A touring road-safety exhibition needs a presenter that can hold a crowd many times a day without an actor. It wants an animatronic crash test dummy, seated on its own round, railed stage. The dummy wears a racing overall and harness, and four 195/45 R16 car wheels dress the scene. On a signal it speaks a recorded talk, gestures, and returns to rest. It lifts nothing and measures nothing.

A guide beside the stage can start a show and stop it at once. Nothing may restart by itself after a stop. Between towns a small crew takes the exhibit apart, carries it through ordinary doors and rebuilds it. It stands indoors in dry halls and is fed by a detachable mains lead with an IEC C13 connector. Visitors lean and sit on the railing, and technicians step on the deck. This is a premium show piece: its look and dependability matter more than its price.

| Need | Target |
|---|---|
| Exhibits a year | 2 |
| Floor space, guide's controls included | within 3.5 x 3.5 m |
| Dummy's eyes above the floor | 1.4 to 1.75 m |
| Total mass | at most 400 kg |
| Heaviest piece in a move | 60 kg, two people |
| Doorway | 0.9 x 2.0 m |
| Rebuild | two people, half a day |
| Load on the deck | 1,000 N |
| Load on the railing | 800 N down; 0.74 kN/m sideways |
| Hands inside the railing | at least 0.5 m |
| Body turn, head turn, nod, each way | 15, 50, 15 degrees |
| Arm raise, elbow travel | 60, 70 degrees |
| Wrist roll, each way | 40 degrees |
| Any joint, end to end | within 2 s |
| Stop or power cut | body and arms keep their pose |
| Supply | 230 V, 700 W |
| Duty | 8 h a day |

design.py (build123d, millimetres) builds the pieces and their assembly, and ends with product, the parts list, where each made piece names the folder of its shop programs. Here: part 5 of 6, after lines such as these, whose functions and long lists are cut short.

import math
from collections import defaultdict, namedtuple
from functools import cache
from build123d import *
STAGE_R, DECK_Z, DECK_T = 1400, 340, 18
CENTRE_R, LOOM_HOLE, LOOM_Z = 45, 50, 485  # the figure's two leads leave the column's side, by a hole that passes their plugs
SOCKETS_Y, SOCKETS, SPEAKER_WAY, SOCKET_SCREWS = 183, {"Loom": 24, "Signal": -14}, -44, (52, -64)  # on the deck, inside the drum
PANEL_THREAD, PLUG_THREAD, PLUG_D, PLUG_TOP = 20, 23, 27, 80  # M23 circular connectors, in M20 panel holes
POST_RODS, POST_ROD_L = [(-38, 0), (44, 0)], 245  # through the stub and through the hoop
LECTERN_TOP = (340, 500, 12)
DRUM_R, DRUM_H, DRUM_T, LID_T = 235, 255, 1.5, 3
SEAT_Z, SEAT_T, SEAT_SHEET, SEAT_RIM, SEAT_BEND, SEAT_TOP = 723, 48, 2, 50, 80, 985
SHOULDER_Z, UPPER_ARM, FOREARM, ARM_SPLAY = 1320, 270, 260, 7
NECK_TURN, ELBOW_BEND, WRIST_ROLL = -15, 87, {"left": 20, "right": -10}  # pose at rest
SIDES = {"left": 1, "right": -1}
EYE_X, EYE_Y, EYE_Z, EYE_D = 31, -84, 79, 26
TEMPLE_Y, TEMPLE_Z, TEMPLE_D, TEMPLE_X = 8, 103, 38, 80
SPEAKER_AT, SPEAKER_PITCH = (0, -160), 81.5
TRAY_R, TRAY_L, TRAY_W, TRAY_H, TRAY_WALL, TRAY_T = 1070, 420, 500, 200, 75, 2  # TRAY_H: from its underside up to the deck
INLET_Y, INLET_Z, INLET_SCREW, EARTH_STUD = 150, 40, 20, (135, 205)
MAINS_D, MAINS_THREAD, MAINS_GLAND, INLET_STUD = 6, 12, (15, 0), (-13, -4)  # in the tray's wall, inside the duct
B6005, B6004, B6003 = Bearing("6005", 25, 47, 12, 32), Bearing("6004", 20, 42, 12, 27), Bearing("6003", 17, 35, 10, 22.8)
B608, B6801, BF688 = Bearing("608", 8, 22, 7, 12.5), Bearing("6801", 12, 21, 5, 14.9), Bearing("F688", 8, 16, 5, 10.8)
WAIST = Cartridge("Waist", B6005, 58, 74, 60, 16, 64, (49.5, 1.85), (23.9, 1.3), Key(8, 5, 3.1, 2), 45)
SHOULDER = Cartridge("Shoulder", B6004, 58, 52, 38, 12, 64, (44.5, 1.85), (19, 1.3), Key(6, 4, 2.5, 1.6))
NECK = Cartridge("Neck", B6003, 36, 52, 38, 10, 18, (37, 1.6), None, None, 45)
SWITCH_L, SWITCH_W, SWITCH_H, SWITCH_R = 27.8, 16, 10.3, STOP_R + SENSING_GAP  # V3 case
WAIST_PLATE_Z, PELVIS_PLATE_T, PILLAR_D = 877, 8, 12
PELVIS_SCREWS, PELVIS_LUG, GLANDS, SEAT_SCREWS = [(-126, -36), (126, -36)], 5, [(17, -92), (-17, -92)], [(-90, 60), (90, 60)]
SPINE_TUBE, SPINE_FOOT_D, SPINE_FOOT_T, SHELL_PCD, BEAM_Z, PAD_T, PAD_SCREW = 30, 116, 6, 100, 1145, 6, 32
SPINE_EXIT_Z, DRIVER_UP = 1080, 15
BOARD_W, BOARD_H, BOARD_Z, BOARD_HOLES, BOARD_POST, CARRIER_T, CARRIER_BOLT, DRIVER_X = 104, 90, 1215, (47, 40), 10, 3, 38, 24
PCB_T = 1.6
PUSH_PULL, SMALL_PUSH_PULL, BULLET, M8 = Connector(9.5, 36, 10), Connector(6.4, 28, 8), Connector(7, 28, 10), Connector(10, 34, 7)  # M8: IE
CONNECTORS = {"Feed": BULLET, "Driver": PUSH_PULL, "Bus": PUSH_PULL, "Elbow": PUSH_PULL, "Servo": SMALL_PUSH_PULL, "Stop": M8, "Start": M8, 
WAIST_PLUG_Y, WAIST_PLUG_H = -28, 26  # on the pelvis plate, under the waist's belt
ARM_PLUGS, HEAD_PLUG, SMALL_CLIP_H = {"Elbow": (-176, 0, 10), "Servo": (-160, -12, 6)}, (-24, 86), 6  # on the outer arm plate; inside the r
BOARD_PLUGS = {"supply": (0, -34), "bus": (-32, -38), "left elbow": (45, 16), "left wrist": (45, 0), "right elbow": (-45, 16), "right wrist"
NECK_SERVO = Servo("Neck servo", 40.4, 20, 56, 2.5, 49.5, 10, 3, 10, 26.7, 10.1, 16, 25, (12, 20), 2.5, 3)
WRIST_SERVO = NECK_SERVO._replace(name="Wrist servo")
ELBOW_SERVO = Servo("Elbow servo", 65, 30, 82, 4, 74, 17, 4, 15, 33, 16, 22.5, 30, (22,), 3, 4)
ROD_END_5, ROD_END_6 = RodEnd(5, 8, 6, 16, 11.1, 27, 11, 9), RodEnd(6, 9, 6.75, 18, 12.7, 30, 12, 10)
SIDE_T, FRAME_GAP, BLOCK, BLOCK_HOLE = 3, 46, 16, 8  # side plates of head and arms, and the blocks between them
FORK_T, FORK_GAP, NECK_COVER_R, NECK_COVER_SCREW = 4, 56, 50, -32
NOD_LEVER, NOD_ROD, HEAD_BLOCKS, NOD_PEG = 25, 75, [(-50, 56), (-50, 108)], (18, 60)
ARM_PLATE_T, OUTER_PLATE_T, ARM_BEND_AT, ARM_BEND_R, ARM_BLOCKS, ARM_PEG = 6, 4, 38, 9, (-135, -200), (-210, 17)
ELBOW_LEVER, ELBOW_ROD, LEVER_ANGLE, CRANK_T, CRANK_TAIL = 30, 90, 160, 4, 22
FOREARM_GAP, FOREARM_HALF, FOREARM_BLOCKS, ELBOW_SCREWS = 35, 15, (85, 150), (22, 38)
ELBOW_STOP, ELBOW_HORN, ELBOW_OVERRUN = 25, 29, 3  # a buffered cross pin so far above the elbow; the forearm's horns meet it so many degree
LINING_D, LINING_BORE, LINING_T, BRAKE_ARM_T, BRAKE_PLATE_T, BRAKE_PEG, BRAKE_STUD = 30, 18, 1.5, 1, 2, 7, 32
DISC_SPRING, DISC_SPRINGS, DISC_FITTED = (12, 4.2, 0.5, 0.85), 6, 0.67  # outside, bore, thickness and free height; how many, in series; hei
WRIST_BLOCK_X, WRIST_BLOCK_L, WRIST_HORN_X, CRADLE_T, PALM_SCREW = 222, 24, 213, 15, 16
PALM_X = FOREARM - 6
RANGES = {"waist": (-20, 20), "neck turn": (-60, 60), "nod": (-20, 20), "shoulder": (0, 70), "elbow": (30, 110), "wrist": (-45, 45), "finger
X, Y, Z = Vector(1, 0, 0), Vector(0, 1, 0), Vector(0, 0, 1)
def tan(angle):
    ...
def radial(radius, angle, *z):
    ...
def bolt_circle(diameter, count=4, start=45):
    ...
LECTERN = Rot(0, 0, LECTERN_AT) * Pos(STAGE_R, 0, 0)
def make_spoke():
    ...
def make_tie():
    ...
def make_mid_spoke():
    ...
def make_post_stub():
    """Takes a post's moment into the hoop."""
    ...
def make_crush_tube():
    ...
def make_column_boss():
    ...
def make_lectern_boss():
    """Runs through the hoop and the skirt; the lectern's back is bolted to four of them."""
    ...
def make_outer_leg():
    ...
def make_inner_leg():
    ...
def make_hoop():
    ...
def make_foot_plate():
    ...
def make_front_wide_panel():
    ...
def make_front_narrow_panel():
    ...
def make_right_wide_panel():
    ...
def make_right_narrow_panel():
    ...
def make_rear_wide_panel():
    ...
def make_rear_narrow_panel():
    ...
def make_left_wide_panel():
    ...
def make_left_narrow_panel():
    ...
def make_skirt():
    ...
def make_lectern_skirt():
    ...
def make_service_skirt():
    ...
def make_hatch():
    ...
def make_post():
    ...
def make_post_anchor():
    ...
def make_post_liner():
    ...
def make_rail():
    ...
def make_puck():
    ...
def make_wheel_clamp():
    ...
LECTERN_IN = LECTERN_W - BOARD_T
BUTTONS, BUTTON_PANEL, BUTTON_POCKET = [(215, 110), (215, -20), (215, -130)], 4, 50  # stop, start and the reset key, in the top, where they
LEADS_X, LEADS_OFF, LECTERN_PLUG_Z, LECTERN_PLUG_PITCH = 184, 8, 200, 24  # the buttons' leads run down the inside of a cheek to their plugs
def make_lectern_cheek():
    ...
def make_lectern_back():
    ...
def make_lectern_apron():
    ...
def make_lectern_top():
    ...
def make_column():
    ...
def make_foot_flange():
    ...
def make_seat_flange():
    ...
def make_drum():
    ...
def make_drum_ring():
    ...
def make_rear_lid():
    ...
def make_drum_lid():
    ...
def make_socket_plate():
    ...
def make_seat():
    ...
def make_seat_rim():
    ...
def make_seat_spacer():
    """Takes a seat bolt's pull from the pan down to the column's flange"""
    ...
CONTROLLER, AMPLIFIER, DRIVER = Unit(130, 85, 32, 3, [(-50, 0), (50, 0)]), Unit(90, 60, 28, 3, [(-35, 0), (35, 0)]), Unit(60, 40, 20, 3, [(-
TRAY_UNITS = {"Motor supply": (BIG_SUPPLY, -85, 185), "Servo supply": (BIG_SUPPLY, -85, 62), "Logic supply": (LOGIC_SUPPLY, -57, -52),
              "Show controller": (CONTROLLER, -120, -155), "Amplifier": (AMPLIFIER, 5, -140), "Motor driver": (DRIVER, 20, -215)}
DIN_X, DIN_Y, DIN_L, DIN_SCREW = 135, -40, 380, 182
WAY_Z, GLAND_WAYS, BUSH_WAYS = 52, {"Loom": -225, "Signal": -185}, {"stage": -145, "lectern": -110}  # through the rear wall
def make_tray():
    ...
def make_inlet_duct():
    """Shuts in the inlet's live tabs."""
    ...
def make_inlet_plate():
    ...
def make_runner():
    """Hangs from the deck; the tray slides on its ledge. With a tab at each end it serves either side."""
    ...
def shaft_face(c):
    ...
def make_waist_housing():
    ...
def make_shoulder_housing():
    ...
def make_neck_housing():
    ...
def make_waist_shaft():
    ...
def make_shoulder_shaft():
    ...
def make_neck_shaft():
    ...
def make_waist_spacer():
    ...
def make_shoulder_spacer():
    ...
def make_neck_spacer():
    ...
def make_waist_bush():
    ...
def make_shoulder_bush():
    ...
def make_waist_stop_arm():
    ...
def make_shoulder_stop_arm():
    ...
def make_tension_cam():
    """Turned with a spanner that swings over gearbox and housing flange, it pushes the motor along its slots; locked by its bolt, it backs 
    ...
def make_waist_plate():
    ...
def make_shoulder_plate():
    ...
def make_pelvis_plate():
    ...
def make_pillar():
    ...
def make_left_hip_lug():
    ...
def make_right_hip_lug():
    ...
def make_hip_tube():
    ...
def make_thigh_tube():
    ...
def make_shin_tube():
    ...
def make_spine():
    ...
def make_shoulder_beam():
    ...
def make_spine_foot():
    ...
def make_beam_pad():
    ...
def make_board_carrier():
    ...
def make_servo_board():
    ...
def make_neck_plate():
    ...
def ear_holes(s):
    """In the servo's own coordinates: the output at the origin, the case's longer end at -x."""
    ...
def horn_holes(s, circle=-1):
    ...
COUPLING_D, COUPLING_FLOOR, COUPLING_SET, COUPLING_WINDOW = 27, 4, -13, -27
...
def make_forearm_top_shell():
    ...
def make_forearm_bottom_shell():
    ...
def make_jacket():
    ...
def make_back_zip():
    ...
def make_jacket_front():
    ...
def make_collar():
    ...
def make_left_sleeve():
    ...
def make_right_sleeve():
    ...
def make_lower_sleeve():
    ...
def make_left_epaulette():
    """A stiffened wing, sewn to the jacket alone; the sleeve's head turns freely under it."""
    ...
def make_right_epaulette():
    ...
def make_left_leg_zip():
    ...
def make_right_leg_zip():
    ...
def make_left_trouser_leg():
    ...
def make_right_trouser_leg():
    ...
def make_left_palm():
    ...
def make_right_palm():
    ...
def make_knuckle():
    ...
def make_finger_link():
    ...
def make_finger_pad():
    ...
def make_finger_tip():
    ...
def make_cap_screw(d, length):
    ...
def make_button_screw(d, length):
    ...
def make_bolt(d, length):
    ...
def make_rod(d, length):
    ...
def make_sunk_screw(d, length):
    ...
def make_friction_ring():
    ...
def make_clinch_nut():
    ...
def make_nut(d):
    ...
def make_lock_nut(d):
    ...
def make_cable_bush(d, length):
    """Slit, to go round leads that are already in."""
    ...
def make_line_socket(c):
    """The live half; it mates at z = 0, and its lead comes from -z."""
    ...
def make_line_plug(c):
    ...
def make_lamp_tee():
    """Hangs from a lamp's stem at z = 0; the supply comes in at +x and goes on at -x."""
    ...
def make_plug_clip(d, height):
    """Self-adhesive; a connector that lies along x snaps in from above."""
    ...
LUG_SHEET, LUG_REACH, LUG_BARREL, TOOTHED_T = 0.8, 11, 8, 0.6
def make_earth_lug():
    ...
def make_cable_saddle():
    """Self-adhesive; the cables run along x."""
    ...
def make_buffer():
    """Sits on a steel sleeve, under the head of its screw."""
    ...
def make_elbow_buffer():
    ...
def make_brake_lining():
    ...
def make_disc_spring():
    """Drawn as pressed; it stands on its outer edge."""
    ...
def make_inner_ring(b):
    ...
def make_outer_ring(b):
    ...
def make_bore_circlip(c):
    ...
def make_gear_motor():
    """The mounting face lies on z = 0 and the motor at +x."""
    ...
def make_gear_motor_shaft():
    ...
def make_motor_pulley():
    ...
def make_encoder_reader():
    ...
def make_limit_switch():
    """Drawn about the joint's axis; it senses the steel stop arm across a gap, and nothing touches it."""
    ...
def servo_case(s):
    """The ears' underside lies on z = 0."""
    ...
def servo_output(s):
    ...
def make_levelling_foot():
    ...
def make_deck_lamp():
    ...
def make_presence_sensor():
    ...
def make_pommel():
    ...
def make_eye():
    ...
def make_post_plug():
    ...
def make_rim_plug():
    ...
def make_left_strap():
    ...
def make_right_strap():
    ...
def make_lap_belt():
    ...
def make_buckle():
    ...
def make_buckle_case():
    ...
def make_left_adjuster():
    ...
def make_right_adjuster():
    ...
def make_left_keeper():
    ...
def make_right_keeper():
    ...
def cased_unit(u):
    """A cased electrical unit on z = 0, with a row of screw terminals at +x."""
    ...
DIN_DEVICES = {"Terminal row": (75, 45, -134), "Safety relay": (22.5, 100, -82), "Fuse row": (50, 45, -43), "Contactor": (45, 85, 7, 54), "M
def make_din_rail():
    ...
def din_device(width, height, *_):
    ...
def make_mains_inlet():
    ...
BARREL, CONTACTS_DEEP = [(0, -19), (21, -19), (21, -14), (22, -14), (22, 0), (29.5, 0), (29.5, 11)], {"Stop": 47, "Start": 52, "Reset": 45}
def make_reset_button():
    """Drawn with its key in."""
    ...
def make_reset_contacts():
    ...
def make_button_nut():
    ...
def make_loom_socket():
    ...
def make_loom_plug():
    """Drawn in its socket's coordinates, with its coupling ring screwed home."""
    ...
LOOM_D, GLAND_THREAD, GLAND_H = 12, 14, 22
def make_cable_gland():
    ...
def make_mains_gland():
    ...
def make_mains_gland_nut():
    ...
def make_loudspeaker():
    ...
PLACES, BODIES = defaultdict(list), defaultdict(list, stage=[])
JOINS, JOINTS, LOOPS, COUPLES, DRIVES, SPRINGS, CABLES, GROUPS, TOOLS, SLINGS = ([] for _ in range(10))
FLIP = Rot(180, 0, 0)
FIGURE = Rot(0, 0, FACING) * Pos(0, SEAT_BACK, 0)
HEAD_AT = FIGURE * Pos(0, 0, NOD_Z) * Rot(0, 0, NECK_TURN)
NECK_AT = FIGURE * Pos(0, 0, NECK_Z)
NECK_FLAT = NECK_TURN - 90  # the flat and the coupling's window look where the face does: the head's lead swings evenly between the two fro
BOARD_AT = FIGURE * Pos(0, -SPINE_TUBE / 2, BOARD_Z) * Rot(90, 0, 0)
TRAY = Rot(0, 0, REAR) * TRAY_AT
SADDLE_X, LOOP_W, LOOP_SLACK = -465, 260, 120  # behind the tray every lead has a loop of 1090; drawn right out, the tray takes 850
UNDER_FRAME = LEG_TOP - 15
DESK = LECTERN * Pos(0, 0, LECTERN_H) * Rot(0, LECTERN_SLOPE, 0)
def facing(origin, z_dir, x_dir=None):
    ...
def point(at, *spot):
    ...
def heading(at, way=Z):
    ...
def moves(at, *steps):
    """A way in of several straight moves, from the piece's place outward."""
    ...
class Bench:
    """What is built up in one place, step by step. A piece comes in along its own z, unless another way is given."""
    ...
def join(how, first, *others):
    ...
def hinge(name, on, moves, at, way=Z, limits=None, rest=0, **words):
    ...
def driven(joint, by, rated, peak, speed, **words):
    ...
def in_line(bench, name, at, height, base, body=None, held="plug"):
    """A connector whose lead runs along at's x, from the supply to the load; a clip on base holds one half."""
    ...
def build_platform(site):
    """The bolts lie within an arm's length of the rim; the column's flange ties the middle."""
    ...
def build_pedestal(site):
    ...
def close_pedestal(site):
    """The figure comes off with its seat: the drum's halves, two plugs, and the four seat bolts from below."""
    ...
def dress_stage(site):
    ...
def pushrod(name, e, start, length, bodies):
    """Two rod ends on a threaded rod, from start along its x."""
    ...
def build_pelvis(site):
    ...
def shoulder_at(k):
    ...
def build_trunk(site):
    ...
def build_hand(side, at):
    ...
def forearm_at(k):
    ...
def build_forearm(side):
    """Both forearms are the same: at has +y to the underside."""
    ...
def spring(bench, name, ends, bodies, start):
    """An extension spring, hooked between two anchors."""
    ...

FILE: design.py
def elbow_brake(arm, at, inner, bend, fore):
    """Stacked on the inner arm plate, on a stud in the elbow's pin; its nut is reached from the trunk's side with the arm raised."""
    seat = at * Pos(0, 0, -FRAME_GAP / 2 - ARM_PLATE_T) * FLIP
    blade, screws = seat * Pos(0, 0, LINING_T) * Rot(0, 0, bend), [(x, 0) for x in ELBOW_SCREWS]
    spacer, pressed = (FRAME_GAP - FOREARM_GAP) / 2 - SIDE_T + ARM_PLATE_T + LINING_T, seat * Pos(0, 0, 2 * LINING_T + BRAKE_ARM_T)
    arm.put(f"Rod M4x{BRAKE_STUD}", seat * Pos(0, 0, BRAKE_STUD - ARM_PLATE_T - 8))
    arm.put("Nut M4", seat)
    first = arm.put("Brake lining", seat)
    arm.each(f"Sleeve 4x{spacer:g}", blade, screws, -spacer, body=fore)
    rotor = arm.put("Brake arm", blade, body=fore)
    arm.each("Button screw M4x20", blade, screws, BRAKE_ARM_T, body=fore)
    second = arm.put("Brake lining", pressed * Pos(0, 0, -LINING_T))
    join("glue", inner, first)
    join("glue", arm.put("Brake plate", pressed), second)
    for n in range(DISC_SPRINGS):
        turned_over = n % 2 == 0
        arm.each("Disc spring", pressed, [(0, 0)], BRAKE_PLATE_T + (n + turned_over) * DISC_FITTED, turned_over, way=-Z if turned_over else Z)
    arm.put("Lock nut M4", pressed * Pos(0, 0, BRAKE_PLATE_T + DISC_SPRINGS * DISC_FITTED))
    return [second, rotor]


def build_arm(site, side):
    k, upper, fore, crank_body, rod_body = SIDES[side], *(f"{side} {part}" for part in ("upper arm", "forearm", "elbow crank", "elbow pushrod"))
    flange = shoulder_at(k) * Pos(0, 0, shaft_face(SHOULDER))
    at, arm, half = flange * ELBOW_AT, Bench(f"{side} arm", upper), FRAME_GAP / 2
    outer, ears = Bench(f"{side} elbow drive", upper), at * ELBOW_SERVO_AT * Pos(0, 0, half) * FLIP
    crank = at * Pos(-ELBOW_ROD, 0, half - ELBOW_SERVO.horn) * Rot(0, 0, k * CRANK_ANGLE) * FLIP
    side_plate = outer.put("Outer arm plate", at * Pos(0, 0, half))
    by = outer.put("Elbow servo case", ears), outer.put("Elbow servo output", crank * Pos(0, 0, -ELBOW_SERVO.horn), body=crank_body, along_with=True)
    outer.each("Button screw M4x8", ears, ear_holes(ELBOW_SERVO), ELBOW_SERVO.ear_t)
    outer.put("Elbow crank", crank, body=crank_body)
    journal = outer.put("Crank journal", crank * Pos(0, 0, CRANK_T), body=crank_body)
    outer.each("Button screw M3x10", crank, horn_holes(ELBOW_SERVO), CRANK_T + JOURNAL_T, body=crank_body)
    outer.each("Spring anchor", crank, [(-CRANK_TAIL, 0)], CRANK_T, body=crank_body)
    ball = half - ELBOW_SERVO.horn - CRANK_T - ROD_END_6.ball_w / 2
    pin = at * Pos(-ELBOW_ROD, 0, ball) * Pos(radial(ELBOW_LEVER, k * CRANK_ANGLE))
    outer.take(pushrod(rod_body, ROD_END_6, pin, ELBOW_ROD, (crank_body, fore)), heading(crank), 40)
    outer.each("Button screw M6x22", crank, [(ELBOW_LEVER, 0)], CRANK_T + ROD_END_6.ball_w, body=crank_body)
    outer.each("Lock nut M6", crank, [(ELBOW_LEVER, 0)], 0, True, body=crank_body)
    hinge(crank_body, upper, crank_body, crank, k * Z)
    hinge(rod_body, crank_body, rod_body, pin)
    lever = pin * Pos(ELBOW_ROD, 0, -ball)
    LOOPS.append({"between": [rod_body, fore], "at": point(lever, 0, 0, ball), "axis": heading(at)})
    driven(f"{side} elbow", by, 5, 15, 60)
    blocks = [(x, 0) for x in ARM_BLOCKS]
    inner = arm.put("Inner arm plate", flange)
    rings = arm.bearing(BF688, at * Pos(-ELBOW_ROD, 0, 1 - half) * FLIP, crank_body, -Z)
    join("glue", inner, rings[0])  # retaining compound
    join("glue", journal, rings[1])
    arm.each("Frame block", at, blocks)
    arm.each("Button screw M5x12", at, blocks, -half - ARM_PLATE_T, True)
    arm.each("Spring anchor", at, [(ARM_PEG[0], -k * ARM_PEG[1])], -half)
    stop = [(-ELBOW_STOP, 0)]  # a second pin like the pivot's
    join("glue", *arm.each("Elbow pin", at, stop, -half), *arm.each("Elbow buffer", at, stop, 0.5 - half))
    arm.each(f"Sleeve 4x{BRAKE_PEG}", at, stop, -half - ARM_PLATE_T, True)
    arm.each("Cap screw M4x20", at, stop, -half - ARM_PLATE_T - BRAKE_PEG, True)
    arm.take(outer, heading(at), 80)
    arm.each("Button screw M5x10", at, blocks, half + OUTER_PLATE_T)
    forearm, cuff, roll = build_forearm(side)
    arm.take(forearm, heading(cuff), 100)
    arm.each("Button screw M4x12", at, [(0, 0), *stop], half + OUTER_PLATE_T)
    hinge(f"{side} elbow", upper, fore, at, -k * Z, RANGES["elbow"], ELBOW_BEND, holds_by=elbow_brake(arm, at, inner, k * ELBOW_BEND, fore))
    arm.put("Sleeve 6x5", lever * Pos(0, 0, -FOREARM_GAP / 2), k * Y, body=fore)
    arm.put("Sleeve 6x21", lever * Pos(0, 0, ball + ROD_END_6.ball_w / 2), k * Y, body=fore)
    arm.each("Button screw M6x50", lever, [(0, 0)], -FOREARM_GAP / 2 - SIDE_T, True, body=fore)
    arm.each("Lock nut M6", lever, [(0, 0)], FOREARM_GAP / 2 + SIDE_T, body=fore)
    spring(arm, "Elbow spring", [point(at, end.X, k * end.Y, ANCHOR_GROOVE - half) for end in ELBOW_SPRING_ENDS], (crank_body, upper), heading(at, -k * Y))
    arm.put("Forearm top shell", cuff, -Y, body=fore)
    arm.put("Forearm bottom shell", cuff, Y, body=fore)
    for spot, way in cuff_posts(1):
        arm.put("Tapping screw 4.2x32", cuff * facing(spot + way * WELL_FLOOR, way), body=fore)
    palm = cuff * Pos(0, 0, PALM_X) * roll
    arm.take(build_hand(side, palm), heading(palm), 60)
    arm.put("Cap screw M4x16", palm * facing((k * 12, 0, PALM_SCREW), k * X), body=f"{side} hand", travel=25)
    site.take(arm, heading(flange), 100)
    site.each("Cap screw M5x12", flange, bolt_circle(SHOULDER.pcd), ARM_PLATE_T, body=upper)
    for name, (x, y, height) in ARM_PLUGS.items():
        in_line(site, name, at * Pos(x, k * y, half + OUTER_PLATE_T), height, side_plate, upper)
    sleeve = FIGURE * Pos(0, 0, SHOULDER_Z)
    site.put(f"{side.title()} sleeve front", sleeve, -Y, body=upper)
    site.put(f"{side.title()} sleeve back", sleeve, Y, body=upper)
    for x in ARM_BLOCKS:
        site.put("Tapping screw 4.2x32", at * facing((x, k * (BLOCK / 2 + WELL_FLOOR), BLOCK_HOLE), k * Y), body=upper)

def build_head(site):
    at, half = HEAD_AT * facing((0, 0, 0), X, Y), FRAME_GAP / 2  # x backward, y up, z to the figure's left
    neck = Bench("neck fork", "neck")
    fork = neck.put("Neck fork", HEAD_AT * Pos(0, 0, -FORK_H))
    ends = [at, at * FLIP]
    for end in ends:
        outer = neck.put("Bearing F688 outer", end * Pos(0, 0, FORK_GAP / 2 - 1), -Z, 20)
        neck.put("Bearing F688 inner", end * Pos(0, 0, FORK_GAP / 2 - 1), body="head", along_with=True)
        join("glue", fork, outer)  # retaining compound
    site.take(neck, Z, 60)
    site.each("Cap screw M5x12", HEAD_AT, bolt_circle(NECK.pcd), FORK_T - FORK_H, body="neck")
    frame = Bench("head frame", "head")
    temple = [(TEMPLE_Y, TEMPLE_Z)]
    join("press", frame.put("Head plate", at * Pos(0, 0, half)), *frame.each("Clinch nut", at, temple, half, True))
    ears = at * Pos(0, NOD_ROD, half) * FLIP
    by = frame.put("Neck servo case", ears), frame.put("Neck servo output", ears, body="nod crank", along_with=True)
    frame.each("Button screw M3x6", ears, ear_holes(NECK_SERVO), NECK_SERVO.ear_t)
    crank = ears * Pos(0, 0, NECK_SERVO.horn)
    frame.put("Nod crank", crank, body="nod crank")
    frame.each("Cap screw M2.5x6", crank, horn_holes(NECK_SERVO), SIDE_T, body="nod crank")
    pin = at * Pos(NOD_LEVER, NOD_ROD) * Rot(0, 0, -90)
    frame.take(pushrod("nod pushrod", ROD_END_5, pin, NOD_ROD, ("nod crank", "neck")), heading(crank), 40)
    frame.each("Button screw M5x20", crank, [(NOD_LEVER, 0)], SIDE_T + ROD_END_5.ball_w, body="nod crank")
    frame.each("Lock nut M5", crank, [(NOD_LEVER, 0)], 0, True, body="nod crank", path=moves(crank, -9.4 * Z, 30 * X))
    frame.put("Nod block", at, -Z)
    for x, y in HEAD_BLOCKS:
        frame.put("Frame block", at * facing((x, y, 0), -Z, Y))
    frame.each("Button screw M5x10", at, HEAD_BLOCKS, half + SIDE_T)
    cheek = Bench("right head plate", "head")
    side_plate = cheek.put("Head plate", at * Pos(0, 0, -half - SIDE_T))
    join("press", side_plate, *cheek.each("Clinch nut", at, temple, -half))
    in_line(cheek, "Servo", at * Pos(*HEAD_PLUG, -half) * Rot(0, 0, 90), SMALL_CLIP_H, side_plate)
    cheek.each("Spring anchor", at, [NOD_PEG], -half)
    cheek.each("Lock nut M4", at, [NOD_PEG], -half - SIDE_T, True)
    frame.take(cheek, heading(at, -Z), 60)
    frame.each("Button screw M5x10", at, HEAD_BLOCKS, -half - SIDE_T, True)
    site.take(frame, Z, 100)
    for end in ends:
        site.put("Shim", end * Pos(0, 0, half + SIDE_T), -X, 30, "head")
        site.put("Shim", end * Pos(0, 0, FORK_HALF), body="head")
        site.put("Button screw M8x20", end * Pos(0, 0, FORK_HALF + 1), body="head")
        site.put("Sleeve 5x24", end * Pos(NOD_LEVER, 0, ROD_END_5.ball_w / 2), X, body="neck")
    site.put("Cap screw M5x70", at * Pos(NOD_LEVER, 0, FORK_HALF), body="neck")
    site.put("Nut M5", at * Pos(NOD_LEVER, 0, -FORK_HALF) * FLIP * Rot(0, 0, 30), body="neck")
    spring(site, "Nod spring", [point(at, end.X, end.Y, ANCHOR_GROOVE - half) for end in NOD_SPRING_ENDS], ("head", "neck"), heading(at, X))
    hinge("nod", "neck", "head", at, limits=RANGES["nod"])
    hinge("nod crank", "head", "nod crank", crank)
    hinge("nod pushrod", "nod crank", "nod pushrod", pin)
    LOOPS.append({"between": ["nod pushrod", "neck"], "at": point(at, NOD_LEVER, 0, 0), "axis": heading(at)})
    driven("nod", by, 2, 6, 60)
    for turn in (0, 180):
        site.put("Neck cover", HEAD_AT * Rot(0, 0, turn), path=moves(HEAD_AT * Rot(0, 0, turn), 18 * Z, 70 * X), body="neck")
        site.put("Cap screw M4x8", HEAD_AT * Rot(0, 0, turn) * facing((FORK_HALF + WELL_FLOOR, 0, NECK_COVER_SCREW), X), body="neck")
    mask = Bench("face", "head")
    face = mask.put("Face mask", HEAD_AT)
    join("glue", face, *(mask.put("Eye", HEAD_AT * facing((k * EYE_X, EYE_Y - 10, EYE_Z), -Y), -Z) for k in (1, -1)))
    site.take(mask, heading(HEAD_AT, -Y), 120)
    for spot, way in FACE_POSTS:
        site.put("Tapping screw 4.2x32", HEAD_AT * facing(spot - way * BLOCK, -way), body="head", travel=35)
    site.put("Skull", HEAD_AT, Y, 120, "head")
    for spot, way in SKULL_POSTS:
        site.put("Cap screw M4x8", HEAD_AT * facing(spot + way * WELL_FLOOR, way), body="head")
        join("glue", site.put("Temple cap", HEAD_AT * facing(way * TEMPLE_X + Vector(0, TEMPLE_Y, TEMPLE_Z), way), body="head"), "Skull-1")  # double-sided tape


def close_trunk(site):
    """Last, when the leads are plugged in and the belts are tensioned."""
    for side, k in SIDES.items():
        site.put(f"{side.title()} hip cover", FIGURE, k * X, 200)
        for n, (spot, out) in enumerate(hip_posts(k)):
            site.put("Cap screw M4x12", FIGURE * facing(spot + out * WELL_FLOOR, out), along_with=n > 0, travel=130)
    for name, way in (("Back shell", 1), ("Chest cover", -1)):
        site.put(name, FIGURE, way * Y, 130, "trunk")
        for n, (spot, out) in enumerate(trunk_posts(way)):
            site.put("Cap screw M4x12", FIGURE * facing(spot + out * WELL_FLOOR, out), body="trunk", along_with=n > 0)


def dress_figure(site):
    """The trousers are laid over lap and legs and zipped behind. The jacket goes over both arms from the front and is zipped behind; the sleeves are drawn up the arms.
    The harness goes over the jacket, and turns with it."""
    def draw_on(name, at, body):
        return site.put(name, at, body=body, in_place="opened")

    hips = draw_on("Trouser seat", FIGURE, "stage")
    for side in SIDES:
        join("sew", draw_on(f"{side.title()} trouser leg", FIGURE * leg(side), "stage"), hips, draw_on(f"{side.title()} leg zip", FIGURE * leg(side), "stage"))
    join("sew", hips, draw_on("Seat zip", FIGURE, "stage"))
    jacket, front, tape, collar, back_zip = (draw_on(name, FIGURE, "trunk") for name in ("Jacket", "Jacket front", "Zip", "Collar", "Back zip"))
    join("sew", front, jacket, tape, collar)
    join("sew", jacket, back_zip, draw_on("Waistband", FIGURE, "trunk"))
    for side, cuff in zip(SIDES, PLACES["Forearm top shell"]):
        at, upper, fore = FIGURE * Pos(0, 0, SHOULDER_Z), f"{side} upper arm", f"{side} forearm"
        join("sew", jacket, draw_on(f"{side.title()} epaulette", at, "trunk"))
        SLINGS.append([draw_on(f"{side.title()} sleeve", at, upper), upper, fore])
        draw_on("Lower sleeve", cuff, fore)
    for name in ("Lap belt", "Left strap", "Right strap"):
        site.put(name, FIGURE, body="trunk", in_place="tied")  # buckled
    for name in ("Buckle", "Buckle case", "Left adjuster", "Right adjuster", "Left keeper", "Right keeper"):
        site.put(name, FIGURE, -Y, 30, "trunk")


def cable(d, colour, *legs):
    """legs: (body, place, corners in that place). The cable runs straight from corner to corner, and bends at four diameters' radius."""
    spots = [(body, Vector(point(at, *spot))) for body, at, *points in legs for spot in points]
    ways = [(b - a).normalized() for (_, a), (_, b) in zip(spots, spots[1:])]
    route = [(*spots[0], ways[0])]
    for (body, corner), before, after in zip(spots[1:], ways, ways[1:]):
        reach = 4 * d * tan(before.get_angle(after) / 2)
        route += [(body, corner - before * reach, before), (body, corner + after * reach, after)] if reach > 0.5 else [(body, corner, after)]
    route.append((*spots[-1], ways[-1]))
    CABLES.append({"d": d, "finish": f"{colour} plastic", "through": [[body, list(spot), list(way)] for body, spot, way in route]})


def backward(run):
    return *run[:2], *run[:1:-1]


def terminal(name, along, z, side=-1):
    """A terminal in the tray and the corner above it; a rail device has them on both shoulders."""
    if name in TRAY_UNITS:
        unit, x, y = TRAY_UNITS[name]
        spot = (x + unit.length / 2 - 7, y + along, TRAY_T + unit.height / 2 + 2)
    else:
        _, height, y, *_ = DIN_DEVICES[name]
        spot = (DIN_X + 31 * side, DIN_Y + y + along, TRAY_T + height - 18)
    return [spot, (*spot[:2], z)]


def service_loop(way, dy=0, dz=0):
    """Out through the tray's rear wall, down to a loop on the floor, up to a saddle under the deck, and on below the frame."""
    y, high, floor = {**GLAND_WAYS, **BUSH_WAYS}[way] + dy, TRAY_H - 7.6 + dz, 14 - TRAY.position.Z + dz
    near, far, side = -TRAY_L / 2 - 80 - dz, SADDLE_X + 65 + dz, y + LOOP_W
    return ("stage", TRAY, (-130, y, WAY_Z + dz), (near, y, WAY_Z + dz), (near, y, floor), (near, side + LOOP_SLACK, floor), (far, side + LOOP_SLACK, floor), (far, side, floor),
            (far, side, high), (SADDLE_X - 32, side, high), (SADDLE_X - 83, side, UNDER_FRAME - TRAY.position.Z + dz))


def on_floor(loop, height):
    """From a service loop's end straight down to the floor."""
    return *loop, (*loop[-1][:2], height - TRAY.position.Z)


def to_socket(name, number, body, lead_in):
    length = CONNECTORS.get(name, M8).length
    return body, PLACES[f"{name} socket"][number], (0, 0, -length - lead_in), (0, 0, -length)


def from_plug(name, number, body, lead_out):
    c = CONNECTORS.get(name, M8)
    return body, PLACES[f"{name} plug"][number], (0, 0, c.length - c.nose), (0, 0, c.length - c.nose + lead_out)


def from_floor(run, height):
    """The spot on the floor under a run's first corner, and the run."""
    return ("stage", Location(), (*point(run[1], *run[2])[:2], height)), run


def wire_tray():
    def link(d, colour, z, first, second, *between):
        cable(d, colour, ("stage", TRAY, *terminal(*first[:2], z, *first[2:]), *[(*spot, z) for spot in between], *terminal(*second[:2], z, *second[2:])[::-1]))

    frame_lug, inlet_lug, rail_lug, tray_lug = (("stage", at, (LUG_REACH, 0, 44), (LUG_REACH, 0, LUG_BARREL)) for at in PLACES["Earth lug"])
    inlet, (_, _, second, first) = PLACES["Mains inlet"][0], DIN_DEVICES["Contactor"]
    cable(MAINS_D, "brown", ("stage", inlet, (*MAINS_GLAND, -30)),
          ("stage", TRAY, *((172, INLET_Y + MAINS_GLAND[0], z) for z in (INLET_Z, 104)), *terminal("Breaker", -4, 104, 1)[::-1]))
    cable(3, "green", ("stage", inlet, (-13, -8, -30), (-13, -8, -40)), inlet_lug)  # cut longer than the live cores
    cable(3, "green", ("stage", TRAY, *terminal("Mains terminals", 10, 84, 1), (EARTH_STUD[0], EARTH_STUD[1] - LUG_REACH, 84)), rail_lug)
    cable(3, "green", backward(tray_lug), service_loop("lectern", -4, -2.6), ("stage", Location(), (-120, 500, 240), (380, 700, 226)), frame_lug)
    link(6, "brown", 100, ("Breaker", 0), ("Mains terminals", -5, 1))
    link(6, "brown", 66, ("Mains terminals", 10), ("Motor supply", 43))
    link(6, "brown", 60, ("Mains terminals", 0), ("Servo supply", 43))
    link(6, "brown", 60, ("Mains terminals", -10), ("Logic supply", 33))
    # Both drive rails through both contactors and their fuses; the returns go straight to the terminal row
    link(3, "red", 100, ("Motor supply", -33), ("Contactor", first - second + 11))
    link(4, "orange", 90, ("Servo supply", -33), ("Contactor", first - second - 6))
    link(3, "red", 104, ("Contactor", first - second + 11, 1), ("Contactor", -11, 1))
    link(4, "orange", 88, ("Contactor", first - second - 6, 1), ("Contactor", 6, 1))
    link(3, "red", 86, ("Contactor", -11), ("Fuse row", 12))
    link(4, "orange", 100, ("Contactor", 6), ("Fuse row", 4))
    link(4, "orange", 106, ("Fuse row", 4, 1), ("Terminal row", 18, 1))
    link(3, "red", 116, ("Fuse row", 20, 1), ("Terminal row", 6, 1))
    link(3, "red", 128, ("Fuse row", 12, 1), ("Motor driver", -10))
    link(4, "black", 72, ("Servo supply", -43), ("Terminal row", 33), (70, -136))
    link(3, "black", 78, ("Motor supply", -43), ("Terminal row", 26), (64, -143))
    # Ahead of the contactors: lamps and the servo board's logic; the logic rail
    link(4, "white", 50, ("Servo supply", -14), ("Fuse row", -4), (72, -60))
    link(4, "white", 96, ("Fuse row", -4, 1), ("Terminal row", 30, 1))
    link(4, "blue", 56, ("Logic supply", -24), ("Fuse row", -16))
    link(4, "blue", 136, ("Fuse row", -12, 1), ("Amplifier", 19))
    link(4, "blue", 112, ("Fuse row", -20, 1), ("Safety relay", 7))
    link(4, "blue", 112, ("Safety relay", -7), ("Show controller", 28))
    # Signals; the contactors' coils and mirror contacts
    link(7, "grey", 70, ("Motor driver", 9), ("Terminal row", -30, 1))
    link(4, "violet", 42, ("Show controller", -28), ("Motor driver", 0))
    link(4, "violet", 50, ("Motor driver", 0), ("Terminal row", -20))
    link(3, "violet", 122, ("Show controller", 19), ("Safety relay", -2))
    link(4, "blue", 124, ("Safety relay", 2), ("Contactor", -18))
    link(4, "blue", 112, ("Contactor", 16), ("Contactor", first - second + 3))
    link(4, "black", 42, ("Show controller", -19), ("Amplifier", -19))


def wire_stage():
    floor, panel, low = Location(), DECK_Z + LID_T, UNDER_FRAME - 20
    for (name, x), (gland_x, gland_y), along in zip(SOCKETS.items(), GLANDS, (-31, -8)):
        cable(LOOM_D, "black", ("stage", TRAY, *terminal("Terminal row", along, 90)), service_loop(name), ("stage", floor, (x, SOCKETS_Y, UNDER_FRAME), (x, SOCKETS_Y, panel - 14)))
        cable(LOOM_D, "black", ("stage", floor, (x, SOCKETS_Y, panel + PLUG_TOP), (x, SOCKETS_Y, LOOM_Z - 4)),
              ("stage", FIGURE, (gland_x / 2, gland_y, LOOM_Z - 4), (gland_x, gland_y, SEAT_Z - 80), (gland_x, gland_y, SEAT_Z + GLAND_THREAD)))
    cable(4, "black", ("stage", TRAY, *terminal("Amplifier", 0, 62)), service_loop("stage", -4.5, 2.2),
          ("stage", floor, (SPEAKER_WAY, SOCKETS_Y, UNDER_FRAME), (SPEAKER_WAY, SOCKETS_Y, 400), (-130, 0, 400), (-36, SPEAKER_AT[1], 440), (-36, SPEAKER_AT[1], DECK_Z + DRUM_H - LID_T - 22)))
    # Stop and reset go to the safety relay, start to the controller; their leads lie on the floor and come out under the skirt
    ends = {"Stop": (("Safety relay", 4, 130, 1), (-2.6, 2.6)), "Start": (("Show controller", 9, 60), (1.5, -2.7)), "Reset": (("Safety relay", -5, 138, 1), (3, 2.6))}
    lane = LECTERN_IN / 2 - LEADS_OFF
    for n, ((x, y), (name, (end, aside))) in enumerate(zip(BUTTONS, ends.items()), -1):
        cable(5, "grey", ("stage", TRAY, *terminal(*end)), on_floor(service_loop("lectern", *aside), 2.5), ("stage", LECTERN, (40, -10 * n, 2.5)),
              *from_floor(to_socket(name, 0, "stage", 20), 2.5))
        cable(5, "grey", from_plug(name, 0, "stage", 20), ("stage", LECTERN, *((LEADS_X + 5.5 * n, lane, z) for z in (325, 660))),
              ("stage", DESK, (x, y, -70), (x, y, LECTERN_TOP[2] - CONTACTS_DEEP[name])))
    for n, (along, dz) in enumerate(((0, 2.2), (-9, -2.2))):
        cable(4, "grey", ("stage", TRAY, *terminal("Show controller", along, 55)), on_floor(service_loop("stage", 0, dz), 6), *from_floor(to_socket("Sensor", n, "stage", 20), 6))
    lamps = [from_floor(to_socket("Lamp", n, "stage", 20), 2) for n in range(len(PLACES["Lamp socket"]))]
    cable(4, "white", ("stage", TRAY, *terminal("Terminal row", 14, 62)), on_floor(service_loop("stage", 4.5, 2.2), 2), *lamps[0])
    for n, lamp in enumerate(lamps[1:]):
        spot, tail = from_floor(backward(from_plug("Lamp", n, "stage", 20)), 2)
        cable(4, "white", backward(tail), spot, *lamp)


def wire_figure():
    def core(gland, x, y, z):
        """Above its gland a lead's sheath ends, and its cores part."""
        return [(gland[0] + x, gland[1] + y, height) for height in (SEAT_Z + GLAND_THREAD, z)]

    def plug(name, out):
        return "trunk", BOARD_AT * Pos(*BOARD_PLUGS[name], CARRIER_T + BOARD_POST + PCB_T), (0, 0, 0), (0, 0, out)

    def driver(k, along, y):
        return "trunk", FIGURE * Pos(k * (DRIVER_X + along), 0, BOARD_Z + DRIVER_UP + DRIVER.length / 2 - 7), (0, y, 0), (0, DRIVER.height / 2 + 2 - SPINE_TUBE / 2, 0)

    def lead(s, body, number, out):
        return body, PLACES[f"{s.name} case"][number] * Pos(s.axis, 0, 5 - s.down), (out, 0, 0), (0.2, 0, 0)

    def spine(d, colour, start, name, number, bight, x, y, *onward, turned_round=False):
        """From a gland to its connector's clipped half; from the other back in a bight, which gives slack to twist and to unplug, and up the shaft."""
        clipped, free = to_socket(name, number, "stage", 4), from_plug(name, number, "stage", 44)
        if turned_round:
            clipped, free = backward(from_plug(name, number, "stage", 14)), backward(to_socket(name, number, "stage", 34))
        cable(d, colour, ("stage", FIGURE, *core(*start, SEAT_Z + PELVIS_PLATE_T + WAIST_PLUG_H)), clipped)
        cable(d, colour, free, ("stage", FIGURE, bight, (x, y, bight[2]), (x, y, WAIST_PLATE_Z - WAIST.tail)), ("trunk", FIGURE, (x, y, SPINE_EXIT_Z - 14)), *onward)

    motors, readers, switches = PLACES["Gear motor"], PLACES["Encoder reader"], PLACES["Limit switch"]
    switch_lead = [(SWITCH_R + 12, 0, z) for z in (SWITCH_H, 52)]
    # From the glands to the waist drive, and up the waist shaft and the spine
    power, signal = GLANDS
    cable(5, "red", ("stage", FIGURE, *core(power, 0, -3, 780), (-34, 38, 768)), ("stage", motors[0], (108, 0, -115), (108, 0, 1.5)))
    cable(4, "grey", ("stage", FIGURE, *core(signal, 3, 2, 767)), ("stage", readers[0], (36, 0, 47), (36, 0, 10)))
    for x, switch in zip((-2, 2), switches):
        cable(2.5, "black", ("stage", FIGURE, *core(signal, x, -3.5, 800)), ("stage", switch, *switch_lead[::-1]))
    for n, (k, colour, bight) in enumerate(((1, "orange", (40, 36, 792)), (-1, "black", (-40, 30, 784)))):
        spine(4, colour, (power, 3.8 * k, 0), "Feed", n, bight, 2.1 * k, -4, ("trunk", FIGURE, (2.1 * k, -56, SPINE_EXIT_Z + 58)),
              ("trunk", plug("supply", 0)[1], (3.6 * k, 0, 34), (3.6 * k, 0, 0)), turned_round=k < 0)
    spine(5, "red", (power, 0, 3), "Driver", 0, (-4, 46, 793), 2.6, 2.6, ("trunk", FIGURE, (2.6, 28, SPINE_EXIT_Z + 16)), driver(1, -7, 28))
    cable(4, "red", backward(driver(1, -3.5, 20)), driver(-1, -3.5, 20))
    # The bus runs from driver to driver, and ends on the servo board's terminator
    spine(4, "violet", (signal, -3, 2), "Bus", 0, (-20, 42, 795), -3, 2.6, ("trunk", FIGURE, (-3, 28, SPINE_EXIT_Z + 16)), driver(1, -12, 30))
    cable(4, "violet", backward(driver(1, 15, 52)), driver(-1, -12, 52))
    cable(4, "violet", backward(driver(-1, 15, 30)), ("trunk", FIGURE, (-70, 30, 1185), (-70, -52, 1177)), backward(plug("bus", 22)))
    for n, (side, k) in enumerate(SIDES.items()):
        upper, fore, (front, rear) = f"{side} upper arm", f"{side} forearm", switches[2 * n + 2:2 * n + 4]
        cable(5, "red", ("trunk", motors[n + 1], (120, 0, 22.5), (145, 0, 22.5)), ("trunk", FIGURE, (k * DRIVER_X, 45, 1097)), driver(k, 0, 45))
        cable(4, "grey", ("trunk", readers[n + 1], (36, 0, 10), (36, 0, 28)), driver(k, 7, 36))
        cable(2.5, "black", ("trunk", front, *switch_lead), ("trunk", FIGURE, (k * 50, -40, 1282), (k * 35, 12, 1282)), driver(k, 9.5, 12))
        cable(2.5, "black", ("trunk", rear, switch_lead[0], (SWITCH_R + 12, 0, 63)), ("trunk", FIGURE, (k * 37, 24, 1290)), driver(k, 12, 24))
        # Through the shoulder shaft and down the outside of the arm; the wrist's lead crosses the elbow on its axis
        shoulder, elbow, forearm = shoulder_at(k), shoulder_at(k) * Pos(0, 0, shaft_face(SHOULDER)) * ELBOW_AT, forearm_at(k)
        for name, link, d, out, y in ((f"{side} elbow", "Elbow", ELBOW_SERVO.lead, 26, 1.8), (f"{side} wrist", "Servo", WRIST_SERVO.lead, 32, -2.2)):
            cable(d, "black", plug(name, out), ("trunk", shoulder, (1, -k * (30 + out), -82), (1, k * y, -82)), (upper, shoulder, (1, k * y, 88)),
                  to_socket(link, n, upper, ARM_PLUGS[link][0] - CONNECTORS[link].length + 225))
        cable(ELBOW_SERVO.lead, "black", from_plug("Elbow", n, upper, 10), lead(ELBOW_SERVO, upper, n, 10))
        cable(WRIST_SERVO.lead, "black", from_plug("Servo", n, upper, 8), (upper, elbow, (-115, -19 * k, 32), (-38, -19 * k, 32), (0, 0, 32)),
              (fore, forearm, (40, 0, 30), (130, 0, 28), (CRADLE_X - 22, -25 * k, 28)), lead(WRIST_SERVO, fore, n, 15))
    cable(3, "black", plug("neck turn", 22), lead(NECK_SERVO, "trunk", 0, 42))
    cable(3, "black", plug("nod", 38), ("trunk", NECK_AT * Pos(0, 0, COUPLING_WINDOW), (-32, -68, 0), (0, -56, 0)),
          ("neck", NECK_AT * Rot(0, 0, NECK_FLAT), (19, 0, COUPLING_WINDOW), (0, 0, COUPLING_WINDOW), (0, 0, 66)), ("neck", HEAD_AT, (0, -18, -18)),
          ("head", HEAD_AT, (0, -18, 8)), to_socket("Servo", 2, "head", 10))
    cable(3, "black", from_plug("Servo", 2, "head", 20), ("head", HEAD_AT, (SMALL_CLIP_H - FRAME_GAP / 2, 42, 126)), lead(NECK_SERVO, "head", 1, 32))


def build():
    site = Bench("site")
    build_platform(site)
    build_pedestal(site)
    build_pelvis(site)
    build_trunk(site)
    for side in SIDES:
        build_arm(site, side)
    build_head(site)
    close_trunk(site)
    dress_figure(site)
    close_pedestal(site)
    dress_stage(site)
    wire_tray()
    wire_stage()
    wire_figure()
    return GROUPS + site.steps


def copies(name, part):
    return [at * part for at in PLACES[name]]


if __name__ == "__main__":
    order = build()
    assembly = Compound(children=[
        *copies("Back shell", make_back_shell()),  # Back shell
        *copies("Beam pad", make_beam_pad()),  # Beam pad
        *copies("Board carrier", make_board_carrier()),  # Board carrier
        *copies("Brake arm", make_brake_arm()),  # Brake arm
        *copies("Brake plate", make_brake_plate()),  # Brake plate
        *copies("Chest cover", make_chest_cover()),  # Chest cover
        *copies("Column", make_column()),  # Column
        *copies("Column boss", make_column_boss()),  # Column boss
        *copies("Crank journal", make_crank_journal()),  # Crank journal
        *copies("Crush tube", make_crush_tube()),  # Crush tube
        *copies("Drum", make_drum()),  # Drum
        *copies("Drum lid", make_drum_lid()),  # Drum lid
        *copies("Drum ring", make_drum_ring()),  # Drum ring
        *copies("Elbow block", make_elbow_block()),  # Elbow block
        *copies("Elbow bush", make_elbow_bush()),  # Elbow bush
        *copies("Elbow crank", make_elbow_crank()),  # Elbow crank
        *copies("Elbow pin", make_elbow_pin()),  # Elbow pin
        *copies("Elbow spacer", make_elbow_spacer()),  # Elbow spacer
        *copies("Elbow spring", make_elbow_spring()),  # Elbow spring
        *copies("Face mask", make_face_mask()),  # Face mask
        *copies("Finger link", make_finger_link()),  # Finger link
        *copies("Finger pad", make_finger_pad()),  # Finger pad
        *copies("Finger tip", make_finger_tip()),  # Finger tip
        *copies("Foot flange", make_foot_flange()),  # Foot flange
        *copies("Foot plate", make_foot_plate()),  # Foot plate
        *copies("Forearm block", make_forearm_block()),  # Forearm block
        *copies("Forearm bottom shell", make_forearm_bottom_shell()),  # Forearm bottom shell
        *copies("Forearm plate", make_forearm_plate()),  # Forearm plate
        *copies("Forearm top shell", make_forearm_top_shell()),  # Forearm top shell
        *copies("Frame block", make_frame_block()),  # Frame block
        *copies("Front narrow panel", make_front_narrow_panel()),  # Front narrow panel
        *copies("Front wide panel", make_front_wide_panel()),  # Front wide panel
        *copies("Hatch", make_hatch()),  # Hatch
        *copies("Head plate", make_head_plate()),  # Head plate
        *copies("Hip tube", make_hip_tube()),  # Hip tube
        *copies("Hoop", make_hoop()),  # Hoop
        *copies("Inlet duct", make_inlet_duct()),  # Inlet duct
        *copies("Inlet plate", make_inlet_plate()),  # Inlet plate
        *copies("Inner arm plate", make_inner_arm_plate()),  # Inner arm plate
        *copies("Inner leg", make_inner_leg()),  # Inner leg
        *copies("Knee shell", make_knee_shell()),  # Knee shell
        *copies("Knuckle", make_knuckle()),  # Knuckle
        *copies("Lectern apron", make_lectern_apron()),  # Lectern apron
        *copies("Lectern back", make_lectern_back()),  # Lectern back
        *copies("Lectern boss", make_lectern_boss()),  # Lectern boss
        *copies("Lectern cheek", make_lectern_cheek()),  # Lectern cheek
        *copies("Lectern skirt", make_lectern_skirt()),  # Lectern skirt
        *copies("Lectern top", make_lectern_top()),  # Lectern top
        *copies("Left hip cover", make_left_hip_cover()),  # Left hip cover
        *copies("Left hip lug", make_left_hip_lug()),  # Left hip lug
        *copies("Left narrow panel", make_left_narrow_panel()),  # Left narrow panel
        *copies("Left palm", make_left_palm()),  # Left palm
        *copies("Left sleeve back", make_left_sleeve_back()),  # Left sleeve back
        *copies("Left sleeve front", make_left_sleeve_front()),  # Left sleeve front
        *copies("Left thigh shell", make_left_thigh_shell()),  # Left thigh shell
        *copies("Left wide panel", make_left_wide_panel()),  # Left wide panel
        *copies("Mid spoke", make_mid_spoke()),  # Mid spoke
        *copies("Neck coupling", make_neck_coupling()),  # Neck coupling
        *copies("Neck cover", make_neck_cover()),  # Neck cover
        *copies("Neck fork", make_neck_fork()),  # Neck fork
        *copies("Neck housing", make_neck_housing()),  # Neck housing
        *copies("Neck plate", make_neck_plate()),  # Neck plate
        *copies("Neck servo plate", make_neck_servo_plate()),  # Neck servo plate
        *copies("Neck shaft", make_neck_shaft()),  # Neck shaft
        *copies("Neck spacer", make_neck_spacer()),  # Neck spacer
        *copies("Nod block", make_nod_block()),  # Nod block
        *copies("Nod crank", make_nod_crank()),  # Nod crank
        *copies("Nod spring", make_nod_spring()),  # Nod spring
        *copies("Outer arm plate", make_outer_arm_plate()),  # Outer arm plate
        *copies("Outer leg", make_outer_leg()),  # Outer leg
        *copies("Pelvis plate", make_pelvis_plate()),  # Pelvis plate
        *copies("Pelvis shell", make_pelvis_shell()),  # Pelvis shell
        *copies("Pillar", make_pillar()),  # Pillar
        *copies("Post", make_post()),  # Post
        *copies("Post anchor", make_post_anchor()),  # Post anchor
        *copies("Post liner", make_post_liner()),  # Post liner
        *copies("Post stub", make_post_stub()),  # Post stub
        *copies("Puck", make_puck()),  # Puck
        *copies("Rail", make_rail()),  # Rail
        *copies("Rear lid", make_rear_lid()),  # Rear lid
        *copies("Rear narrow panel", make_rear_narrow_panel()),  # Rear narrow panel
        *copies("Rear wide panel", make_rear_wide_panel()),  # Rear wide panel
        *copies("Right hip cover", make_right_hip_cover()),  # Right hip cover
        *copies("Right hip lug", make_right_hip_lug()),  # Right hip lug
        *copies("Right narrow panel", make_right_narrow_panel()),  # Right narrow panel
        *copies("Right palm", make_right_palm()),  # Right palm
        *copies("Right sleeve back", make_right_sleeve_back()),  # Right sleeve back
        *copies("Right sleeve front", make_right_sleeve_front()),  # Right sleeve front
        *copies("Right thigh shell", make_right_thigh_shell()),  # Right thigh shell
        *copies("Right wide panel", make_right_wide_panel()),  # Right wide panel
        *copies("Runner", make_runner()),  # Runner
        *copies("Seat", make_seat()),  # Seat
        *copies("Seat flange", make_seat_flange()),  # Seat flange
        *copies("Seat rim", make_seat_rim()),  # Seat rim
        *copies("Seat spacer", make_seat_spacer()),  # Seat spacer
        *copies("Service skirt", make_service_skirt()),  # Service skirt
        *copies("Servo board", make_servo_board()),  # Servo board
        *copies("Shin shell", make_shin_shell()),  # Shin shell
        *copies("Shin tube", make_shin_tube()),  # Shin tube
        *copies("Shoe", make_shoe()),  # Shoe
        *copies("Shoulder beam", make_shoulder_beam()),  # Shoulder beam
        *copies("Shoulder bush", make_shoulder_bush()),  # Shoulder bush
        *copies("Shoulder housing", make_shoulder_housing()),  # Shoulder housing
        *copies("Shoulder plate", make_shoulder_plate()),  # Shoulder plate
        *copies("Shoulder shaft", make_shoulder_shaft()),  # Shoulder shaft
        *copies("Shoulder spacer", make_shoulder_spacer()),  # Shoulder spacer
        *copies("Shoulder stop arm", make_shoulder_stop_arm()),  # Shoulder stop arm
        *copies("Skirt", make_skirt()),  # Skirt
        *copies("Skull", make_skull()),  # Skull
        *copies("Socket plate", make_socket_plate()),  # Socket plate
        *copies("Sole", make_sole()),  # Sole
        *copies("Spine", make_spine()),  # Spine
        *copies("Spine foot", make_spine_foot()),  # Spine foot
        *copies("Spoke", make_spoke()),  # Spoke
        *copies("Temple cap", make_temple_cap()),  # Temple cap
        *copies("Tension cam", make_tension_cam()),  # Tension cam
        *copies("Thigh tube", make_thigh_tube()),  # Thigh tube
        *copies("Tie", make_tie()),  # Tie
        *copies("Tray", make_tray()),  # Tray
        *copies("Waist bush", make_waist_bush()),  # Waist bush
        *copies("Waist housing", make_waist_housing()),  # Waist housing
        *copies("Waist plate", make_waist_plate()),  # Waist plate
        *copies("Waist shaft", make_waist_shaft()),  # Waist shaft
        *copies("Waist shell", make_waist_shell()),  # Waist shell
        *copies("Waist spacer", make_waist_spacer()),  # Waist spacer
        *copies("Waist stop arm", make_waist_stop_arm()),  # Waist stop arm
        *copies("Wheel clamp", make_wheel_clamp()),  # Wheel clamp
        *copies("Wrist block", make_wrist_block()),  # Wrist block
        *copies("Wrist cradle", make_wrist_cradle()),  # Wrist cradle
        *copies("Wrist shaft", make_wrist_shaft()),  # Wrist shaft
        *copies("Wrist spacer", make_wrist_spacer()),  # Wrist spacer
        *copies("Amplifier", cased_unit(TRAY_UNITS["Amplifier"][0])),  # Amplifier
        *copies("Back zip", make_back_zip()),  # Back zip
        *copies("Bearing 6003 inner", make_inner_ring(B6003)),  # Bearing 6003 inner
        *copies("Bearing 6003 outer", make_outer_ring(B6003)),  # Bearing 6003 outer
        *copies("Bearing 6004 inner", make_inner_ring(B6004)),  # Bearing 6004 inner
        *copies("Bearing 6004 outer", make_outer_ring(B6004)),  # Bearing 6004 outer
        *copies("Bearing 6005 inner", make_inner_ring(B6005)),  # Bearing 6005 inner
        *copies("Bearing 6005 outer", make_outer_ring(B6005)),  # Bearing 6005 outer
        *copies("Bearing 608 inner", make_inner_ring(B608)),  # Bearing 608 inner

        *copies("Bearing 608 outer", make_outer_ring(B608)),  # Bearing 608 outer
        *copies("Bearing 6801 inner", make_inner_ring(B6801)),  # Bearing 6801 inner
        *copies("Bearing 6801 outer", make_outer_ring(B6801)),  # Bearing 6801 outer
        *copies("Bearing F688 inner", make_inner_ring(BF688)),  # Bearing F688 inner
        *copies("Bearing F688 outer", make_outer_ring(BF688)),  # Bearing F688 outer
        *copies("Bolt M10x100", make_bolt(10, 100)),  # Bolt M10x100
        *copies("Bolt M12x45", make_bolt(12, 45)),  # Bolt M12x45
        *copies("Bolt M5x60", make_bolt(5, 60)),  # Bolt M5x60
        *copies("Bolt M8x40", make_bolt(8, 40)),  # Bolt M8x40
        *copies("Brake lining", make_brake_lining()),  # Brake lining
        *copies("Breaker", din_device(*DIN_DEVICES["Breaker"])),  # Breaker
        *copies("Buckle", make_buckle()),  # Buckle
        *copies("Buckle case", make_buckle_case()),  # Buckle case
        *copies("Buffer", make_buffer()),  # Buffer
        *copies("Bus plug", make_line_plug(PUSH_PULL)),  # Bus plug
        *copies("Bus socket", make_line_socket(PUSH_PULL)),  # Bus socket
        *copies("Button nut", make_button_nut()),  # Button nut
        *copies("Button screw M3x10", make_button_screw(3, 10)),  # Button screw M3x10
        *copies("Button screw M3x16", make_button_screw(3, 16)),  # Button screw M3x16
        *copies("Button screw M3x4", make_button_screw(3, 4)),  # Button screw M3x4
        *copies("Button screw M3x6", make_button_screw(3, 6)),  # Button screw M3x6
        *copies("Button screw M4x12", make_button_screw(4, 12)),  # Button screw M4x12
        *copies("Button screw M4x20", make_button_screw(4, 20)),  # Button screw M4x20
        *copies("Button screw M4x6", make_button_screw(4, 6)),  # Button screw M4x6
        *copies("Button screw M4x8", make_button_screw(4, 8)),  # Button screw M4x8
        *copies("Button screw M5x10", make_button_screw(5, 10)),  # Button screw M5x10
        *copies("Button screw M5x12", make_button_screw(5, 12)),  # Button screw M5x12
        *copies("Button screw M5x20", make_button_screw(5, 20)),  # Button screw M5x20
        *copies("Button screw M6x10", make_button_screw(6, 10)),  # Button screw M6x10
        *copies("Button screw M6x14", make_button_screw(6, 14)),  # Button screw M6x14
        *copies("Button screw M6x22", make_button_screw(6, 22)),  # Button screw M6x22
        *copies("Button screw M6x50", make_button_screw(6, 50)),  # Button screw M6x50
        *copies("Button screw M8x20", make_button_screw(8, 20)),  # Button screw M8x20
        *copies("Cable bush 10x5", make_cable_bush(10, 5)),  # Cable bush 10x5
        *copies("Cable bush 11x5", make_cable_bush(11, 5)),  # Cable bush 11x5
        *copies("Cable bush 12x5", make_cable_bush(12, 5)),  # Cable bush 12x5
        *copies("Cable bush 16x5", make_cable_bush(16, 5)),  # Cable bush 16x5
        *copies("Cable bush 18x2", make_cable_bush(18, 2)),  # Cable bush 18x2
        *copies("Cable bush 50x12", make_cable_bush(50, 12)),  # Cable bush 50x12
        *copies("Cable gland", make_cable_gland()),  # Cable gland
        *copies("Cable saddle", make_cable_saddle()),  # Cable saddle
        *copies("Cap screw M2.5x6", make_cap_screw(2.5, 6)),  # Cap screw M2.5x6
        *copies("Cap screw M2.5x8", make_cap_screw(2.5, 8)),  # Cap screw M2.5x8
        *copies("Cap screw M3x16", make_cap_screw(3, 16)),  # Cap screw M3x16
        *copies("Cap screw M3x25", make_cap_screw(3, 25)),  # Cap screw M3x25
        *copies("Cap screw M4x10", make_cap_screw(4, 10)),  # Cap screw M4x10
        *copies("Cap screw M4x12", make_cap_screw(4, 12)),  # Cap screw M4x12
        *copies("Cap screw M4x16", make_cap_screw(4, 16)),  # Cap screw M4x16
        *copies("Cap screw M4x20", make_cap_screw(4, 20)),  # Cap screw M4x20
        *copies("Cap screw M4x8", make_cap_screw(4, 8)),  # Cap screw M4x8
        *copies("Cap screw M5x12", make_cap_screw(5, 12)),  # Cap screw M5x12
        *copies("Cap screw M5x16", make_cap_screw(5, 16)),  # Cap screw M5x16
        *copies("Cap screw M5x40", make_cap_screw(5, 40)),  # Cap screw M5x40
        *copies("Cap screw M5x70", make_cap_screw(5, 70)),  # Cap screw M5x70
        *copies("Cap screw M6x120", make_cap_screw(6, 120)),  # Cap screw M6x120
        *copies("Cap screw M6x16", make_cap_screw(6, 16)),  # Cap screw M6x16
        *copies("Cap screw M6x20", make_cap_screw(6, 20)),  # Cap screw M6x20
        *copies("Cap screw M8x35", make_cap_screw(8, 35)),  # Cap screw M8x35
        *copies("Cap screw M8x65", make_cap_screw(8, 65)),  # Cap screw M8x65
        *copies("Clinch nut", make_clinch_nut()),  # Clinch nut
        *copies("Collar", make_collar()),  # Collar
        *copies("Contactor", din_device(*DIN_DEVICES["Contactor"])),  # Contactor
        *copies("Deck lamp", make_deck_lamp()),  # Deck lamp
        *copies("Din rail", make_din_rail()),  # Din rail
        *copies("Disc spring", make_disc_spring()),  # Disc spring
        *copies("Driver plug", make_line_plug(PUSH_PULL)),  # Driver plug
        *copies("Driver socket", make_line_socket(PUSH_PULL)),  # Driver socket
        *copies("Earth lug", make_earth_lug()),  # Earth lug
        *copies("Elbow buffer", make_elbow_buffer()),  # Elbow buffer
        *copies("Elbow plug", make_line_plug(PUSH_PULL)),  # Elbow plug
        *copies("Elbow servo case", servo_case(ELBOW_SERVO)),  # Elbow servo case
        *copies("Elbow servo output", servo_output(ELBOW_SERVO)),  # Elbow servo output
        *copies("Elbow socket", make_line_socket(PUSH_PULL)),  # Elbow socket
        *copies("Encoder reader", make_encoder_reader()),  # Encoder reader
        *copies("Eye", make_eye()),  # Eye
        *copies("Feed plug", make_line_plug(BULLET)),  # Feed plug
        *copies("Feed socket", make_line_socket(BULLET)),  # Feed socket
        *copies("Friction ring", make_friction_ring()),  # Friction ring
        *copies("Fuse row", din_device(*DIN_DEVICES["Fuse row"])),  # Fuse row
        *copies("Gear motor", make_gear_motor()),  # Gear motor
        *copies("Gear motor shaft", make_gear_motor_shaft()),  # Gear motor shaft
        *copies("Jacket", make_jacket()),  # Jacket
        *copies("Jacket front", make_jacket_front()),  # Jacket front
        *copies("Lamp plug", make_line_plug(M8)),  # Lamp plug
        *copies("Lamp socket", make_line_socket(M8)),  # Lamp socket
        *copies("Lamp tee", make_lamp_tee()),  # Lamp tee
        *copies("Lap belt", make_lap_belt()),  # Lap belt
        *copies("Left adjuster", make_left_adjuster()),  # Left adjuster
        *copies("Left epaulette", make_left_epaulette()),  # Left epaulette
        *copies("Left keeper", make_left_keeper()),  # Left keeper
        *copies("Left leg zip", make_left_leg_zip()),  # Left leg zip
        *copies("Left sleeve", make_left_sleeve()),  # Left sleeve
        *copies("Left strap", make_left_strap()),  # Left strap
        *copies("Left trouser leg", make_left_trouser_leg()),  # Left trouser leg
        *copies("Levelling foot", make_levelling_foot()),  # Levelling foot
        *copies("Limit switch", make_limit_switch()),  # Limit switch
        *copies("Lock nut M10", make_lock_nut(10)),  # Lock nut M10
        *copies("Lock nut M3", make_lock_nut(3)),  # Lock nut M3
        *copies("Lock nut M4", make_lock_nut(4)),  # Lock nut M4
        *copies("Lock nut M5", make_lock_nut(5)),  # Lock nut M5
        *copies("Lock nut M6", make_lock_nut(6)),  # Lock nut M6
        *copies("Logic supply", cased_unit(TRAY_UNITS["Logic supply"][0])),  # Logic supply
        *copies("Loom plug", make_loom_plug()),  # Loom plug
        *copies("Loom socket", make_loom_socket()),  # Loom socket
        *copies("Loudspeaker", make_loudspeaker()),  # Loudspeaker
        *copies("Lower sleeve", make_lower_sleeve()),  # Lower sleeve
        *copies("Mains gland", make_mains_gland()),  # Mains gland
        *copies("Mains gland nut", make_mains_gland_nut()),  # Mains gland nut
        *copies("Mains inlet", make_mains_inlet()),  # Mains inlet
        *copies("Mains terminals", din_device(*DIN_DEVICES["Mains terminals"])),  # Mains terminals
        *copies("Motor driver", cased_unit(TRAY_UNITS["Motor driver"][0])),  # Motor driver
        *copies("Motor pulley", make_motor_pulley()),  # Motor pulley
        *copies("Motor supply", cased_unit(TRAY_UNITS["Motor supply"][0])),  # Motor supply
        *copies("Neck bore circlip", make_bore_circlip(NECK)),  # Neck bore circlip
        *copies("Neck servo case", servo_case(NECK_SERVO)),  # Neck servo case
        *copies("Neck servo output", servo_output(NECK_SERVO)),  # Neck servo output
        *copies("Nut M10", make_nut(10)),  # Nut M10
        *copies("Nut M12", make_nut(12)),  # Nut M12
        *copies("Nut M4", make_nut(4)),  # Nut M4
        *copies("Nut M5", make_nut(5)),  # Nut M5
        *copies("Nut M6", make_nut(6)),  # Nut M6
        *copies("Plug clip 10x8", make_plug_clip(10, 8)),  # Plug clip 10x8
        *copies("Plug clip 6.4x6", make_plug_clip(6.4, 6)),  # Plug clip 6.4x6
        *copies("Plug clip 7x26", make_plug_clip(7, 26)),  # Plug clip 7x26
        *copies("Plug clip 9.5x10", make_plug_clip(9.5, 10)),  # Plug clip 9.5x10
        *copies("Plug clip 9.5x26", make_plug_clip(9.5, 26)),  # Plug clip 9.5x26
        *copies("Pommel", make_pommel()),  # Pommel
        *copies("Post plug", make_post_plug()),  # Post plug
        *copies("Presence sensor", make_presence_sensor()),  # Presence sensor
        *copies("Rail screw", make_sunk_screw(8, 90)),  # Rail screw
        *copies("Reset button", make_reset_button()),  # Reset button
        *copies("Reset contacts", make_reset_contacts()),  # Reset contacts
        *copies("Reset plug", make_line_plug(M8)),  # Reset plug
        *copies("Reset socket", make_line_socket(M8)),  # Reset socket
        *copies("Right adjuster", make_right_adjuster()),  # Right adjuster
        *copies("Right epaulette", make_right_epaulette()),  # Right epaulette
        *copies("Right keeper", make_right_keeper()),  # Right keeper
        *copies("Right leg zip", make_right_leg_zip()),  # Right leg zip
        *copies("Right sleeve", make_right_sleeve()),  # Right sleeve
        *copies("Right strap", make_right_strap()),  # Right strap
        *copies("Right trouser leg", make_right_trouser_leg()),  # Right trouser leg
        *copies("Rim plug", make_rim_plug()),  # Rim plug
        *copies("Rod M10x245", make_rod(10, POST_ROD_L)),  # Rod M10x245
        *copies("Rod M12x425", make_rod(12, 425)),  # Rod M12x425
        *copies("Rod M4x32", make_rod(4, BRAKE_STUD)),  # Rod M4x32
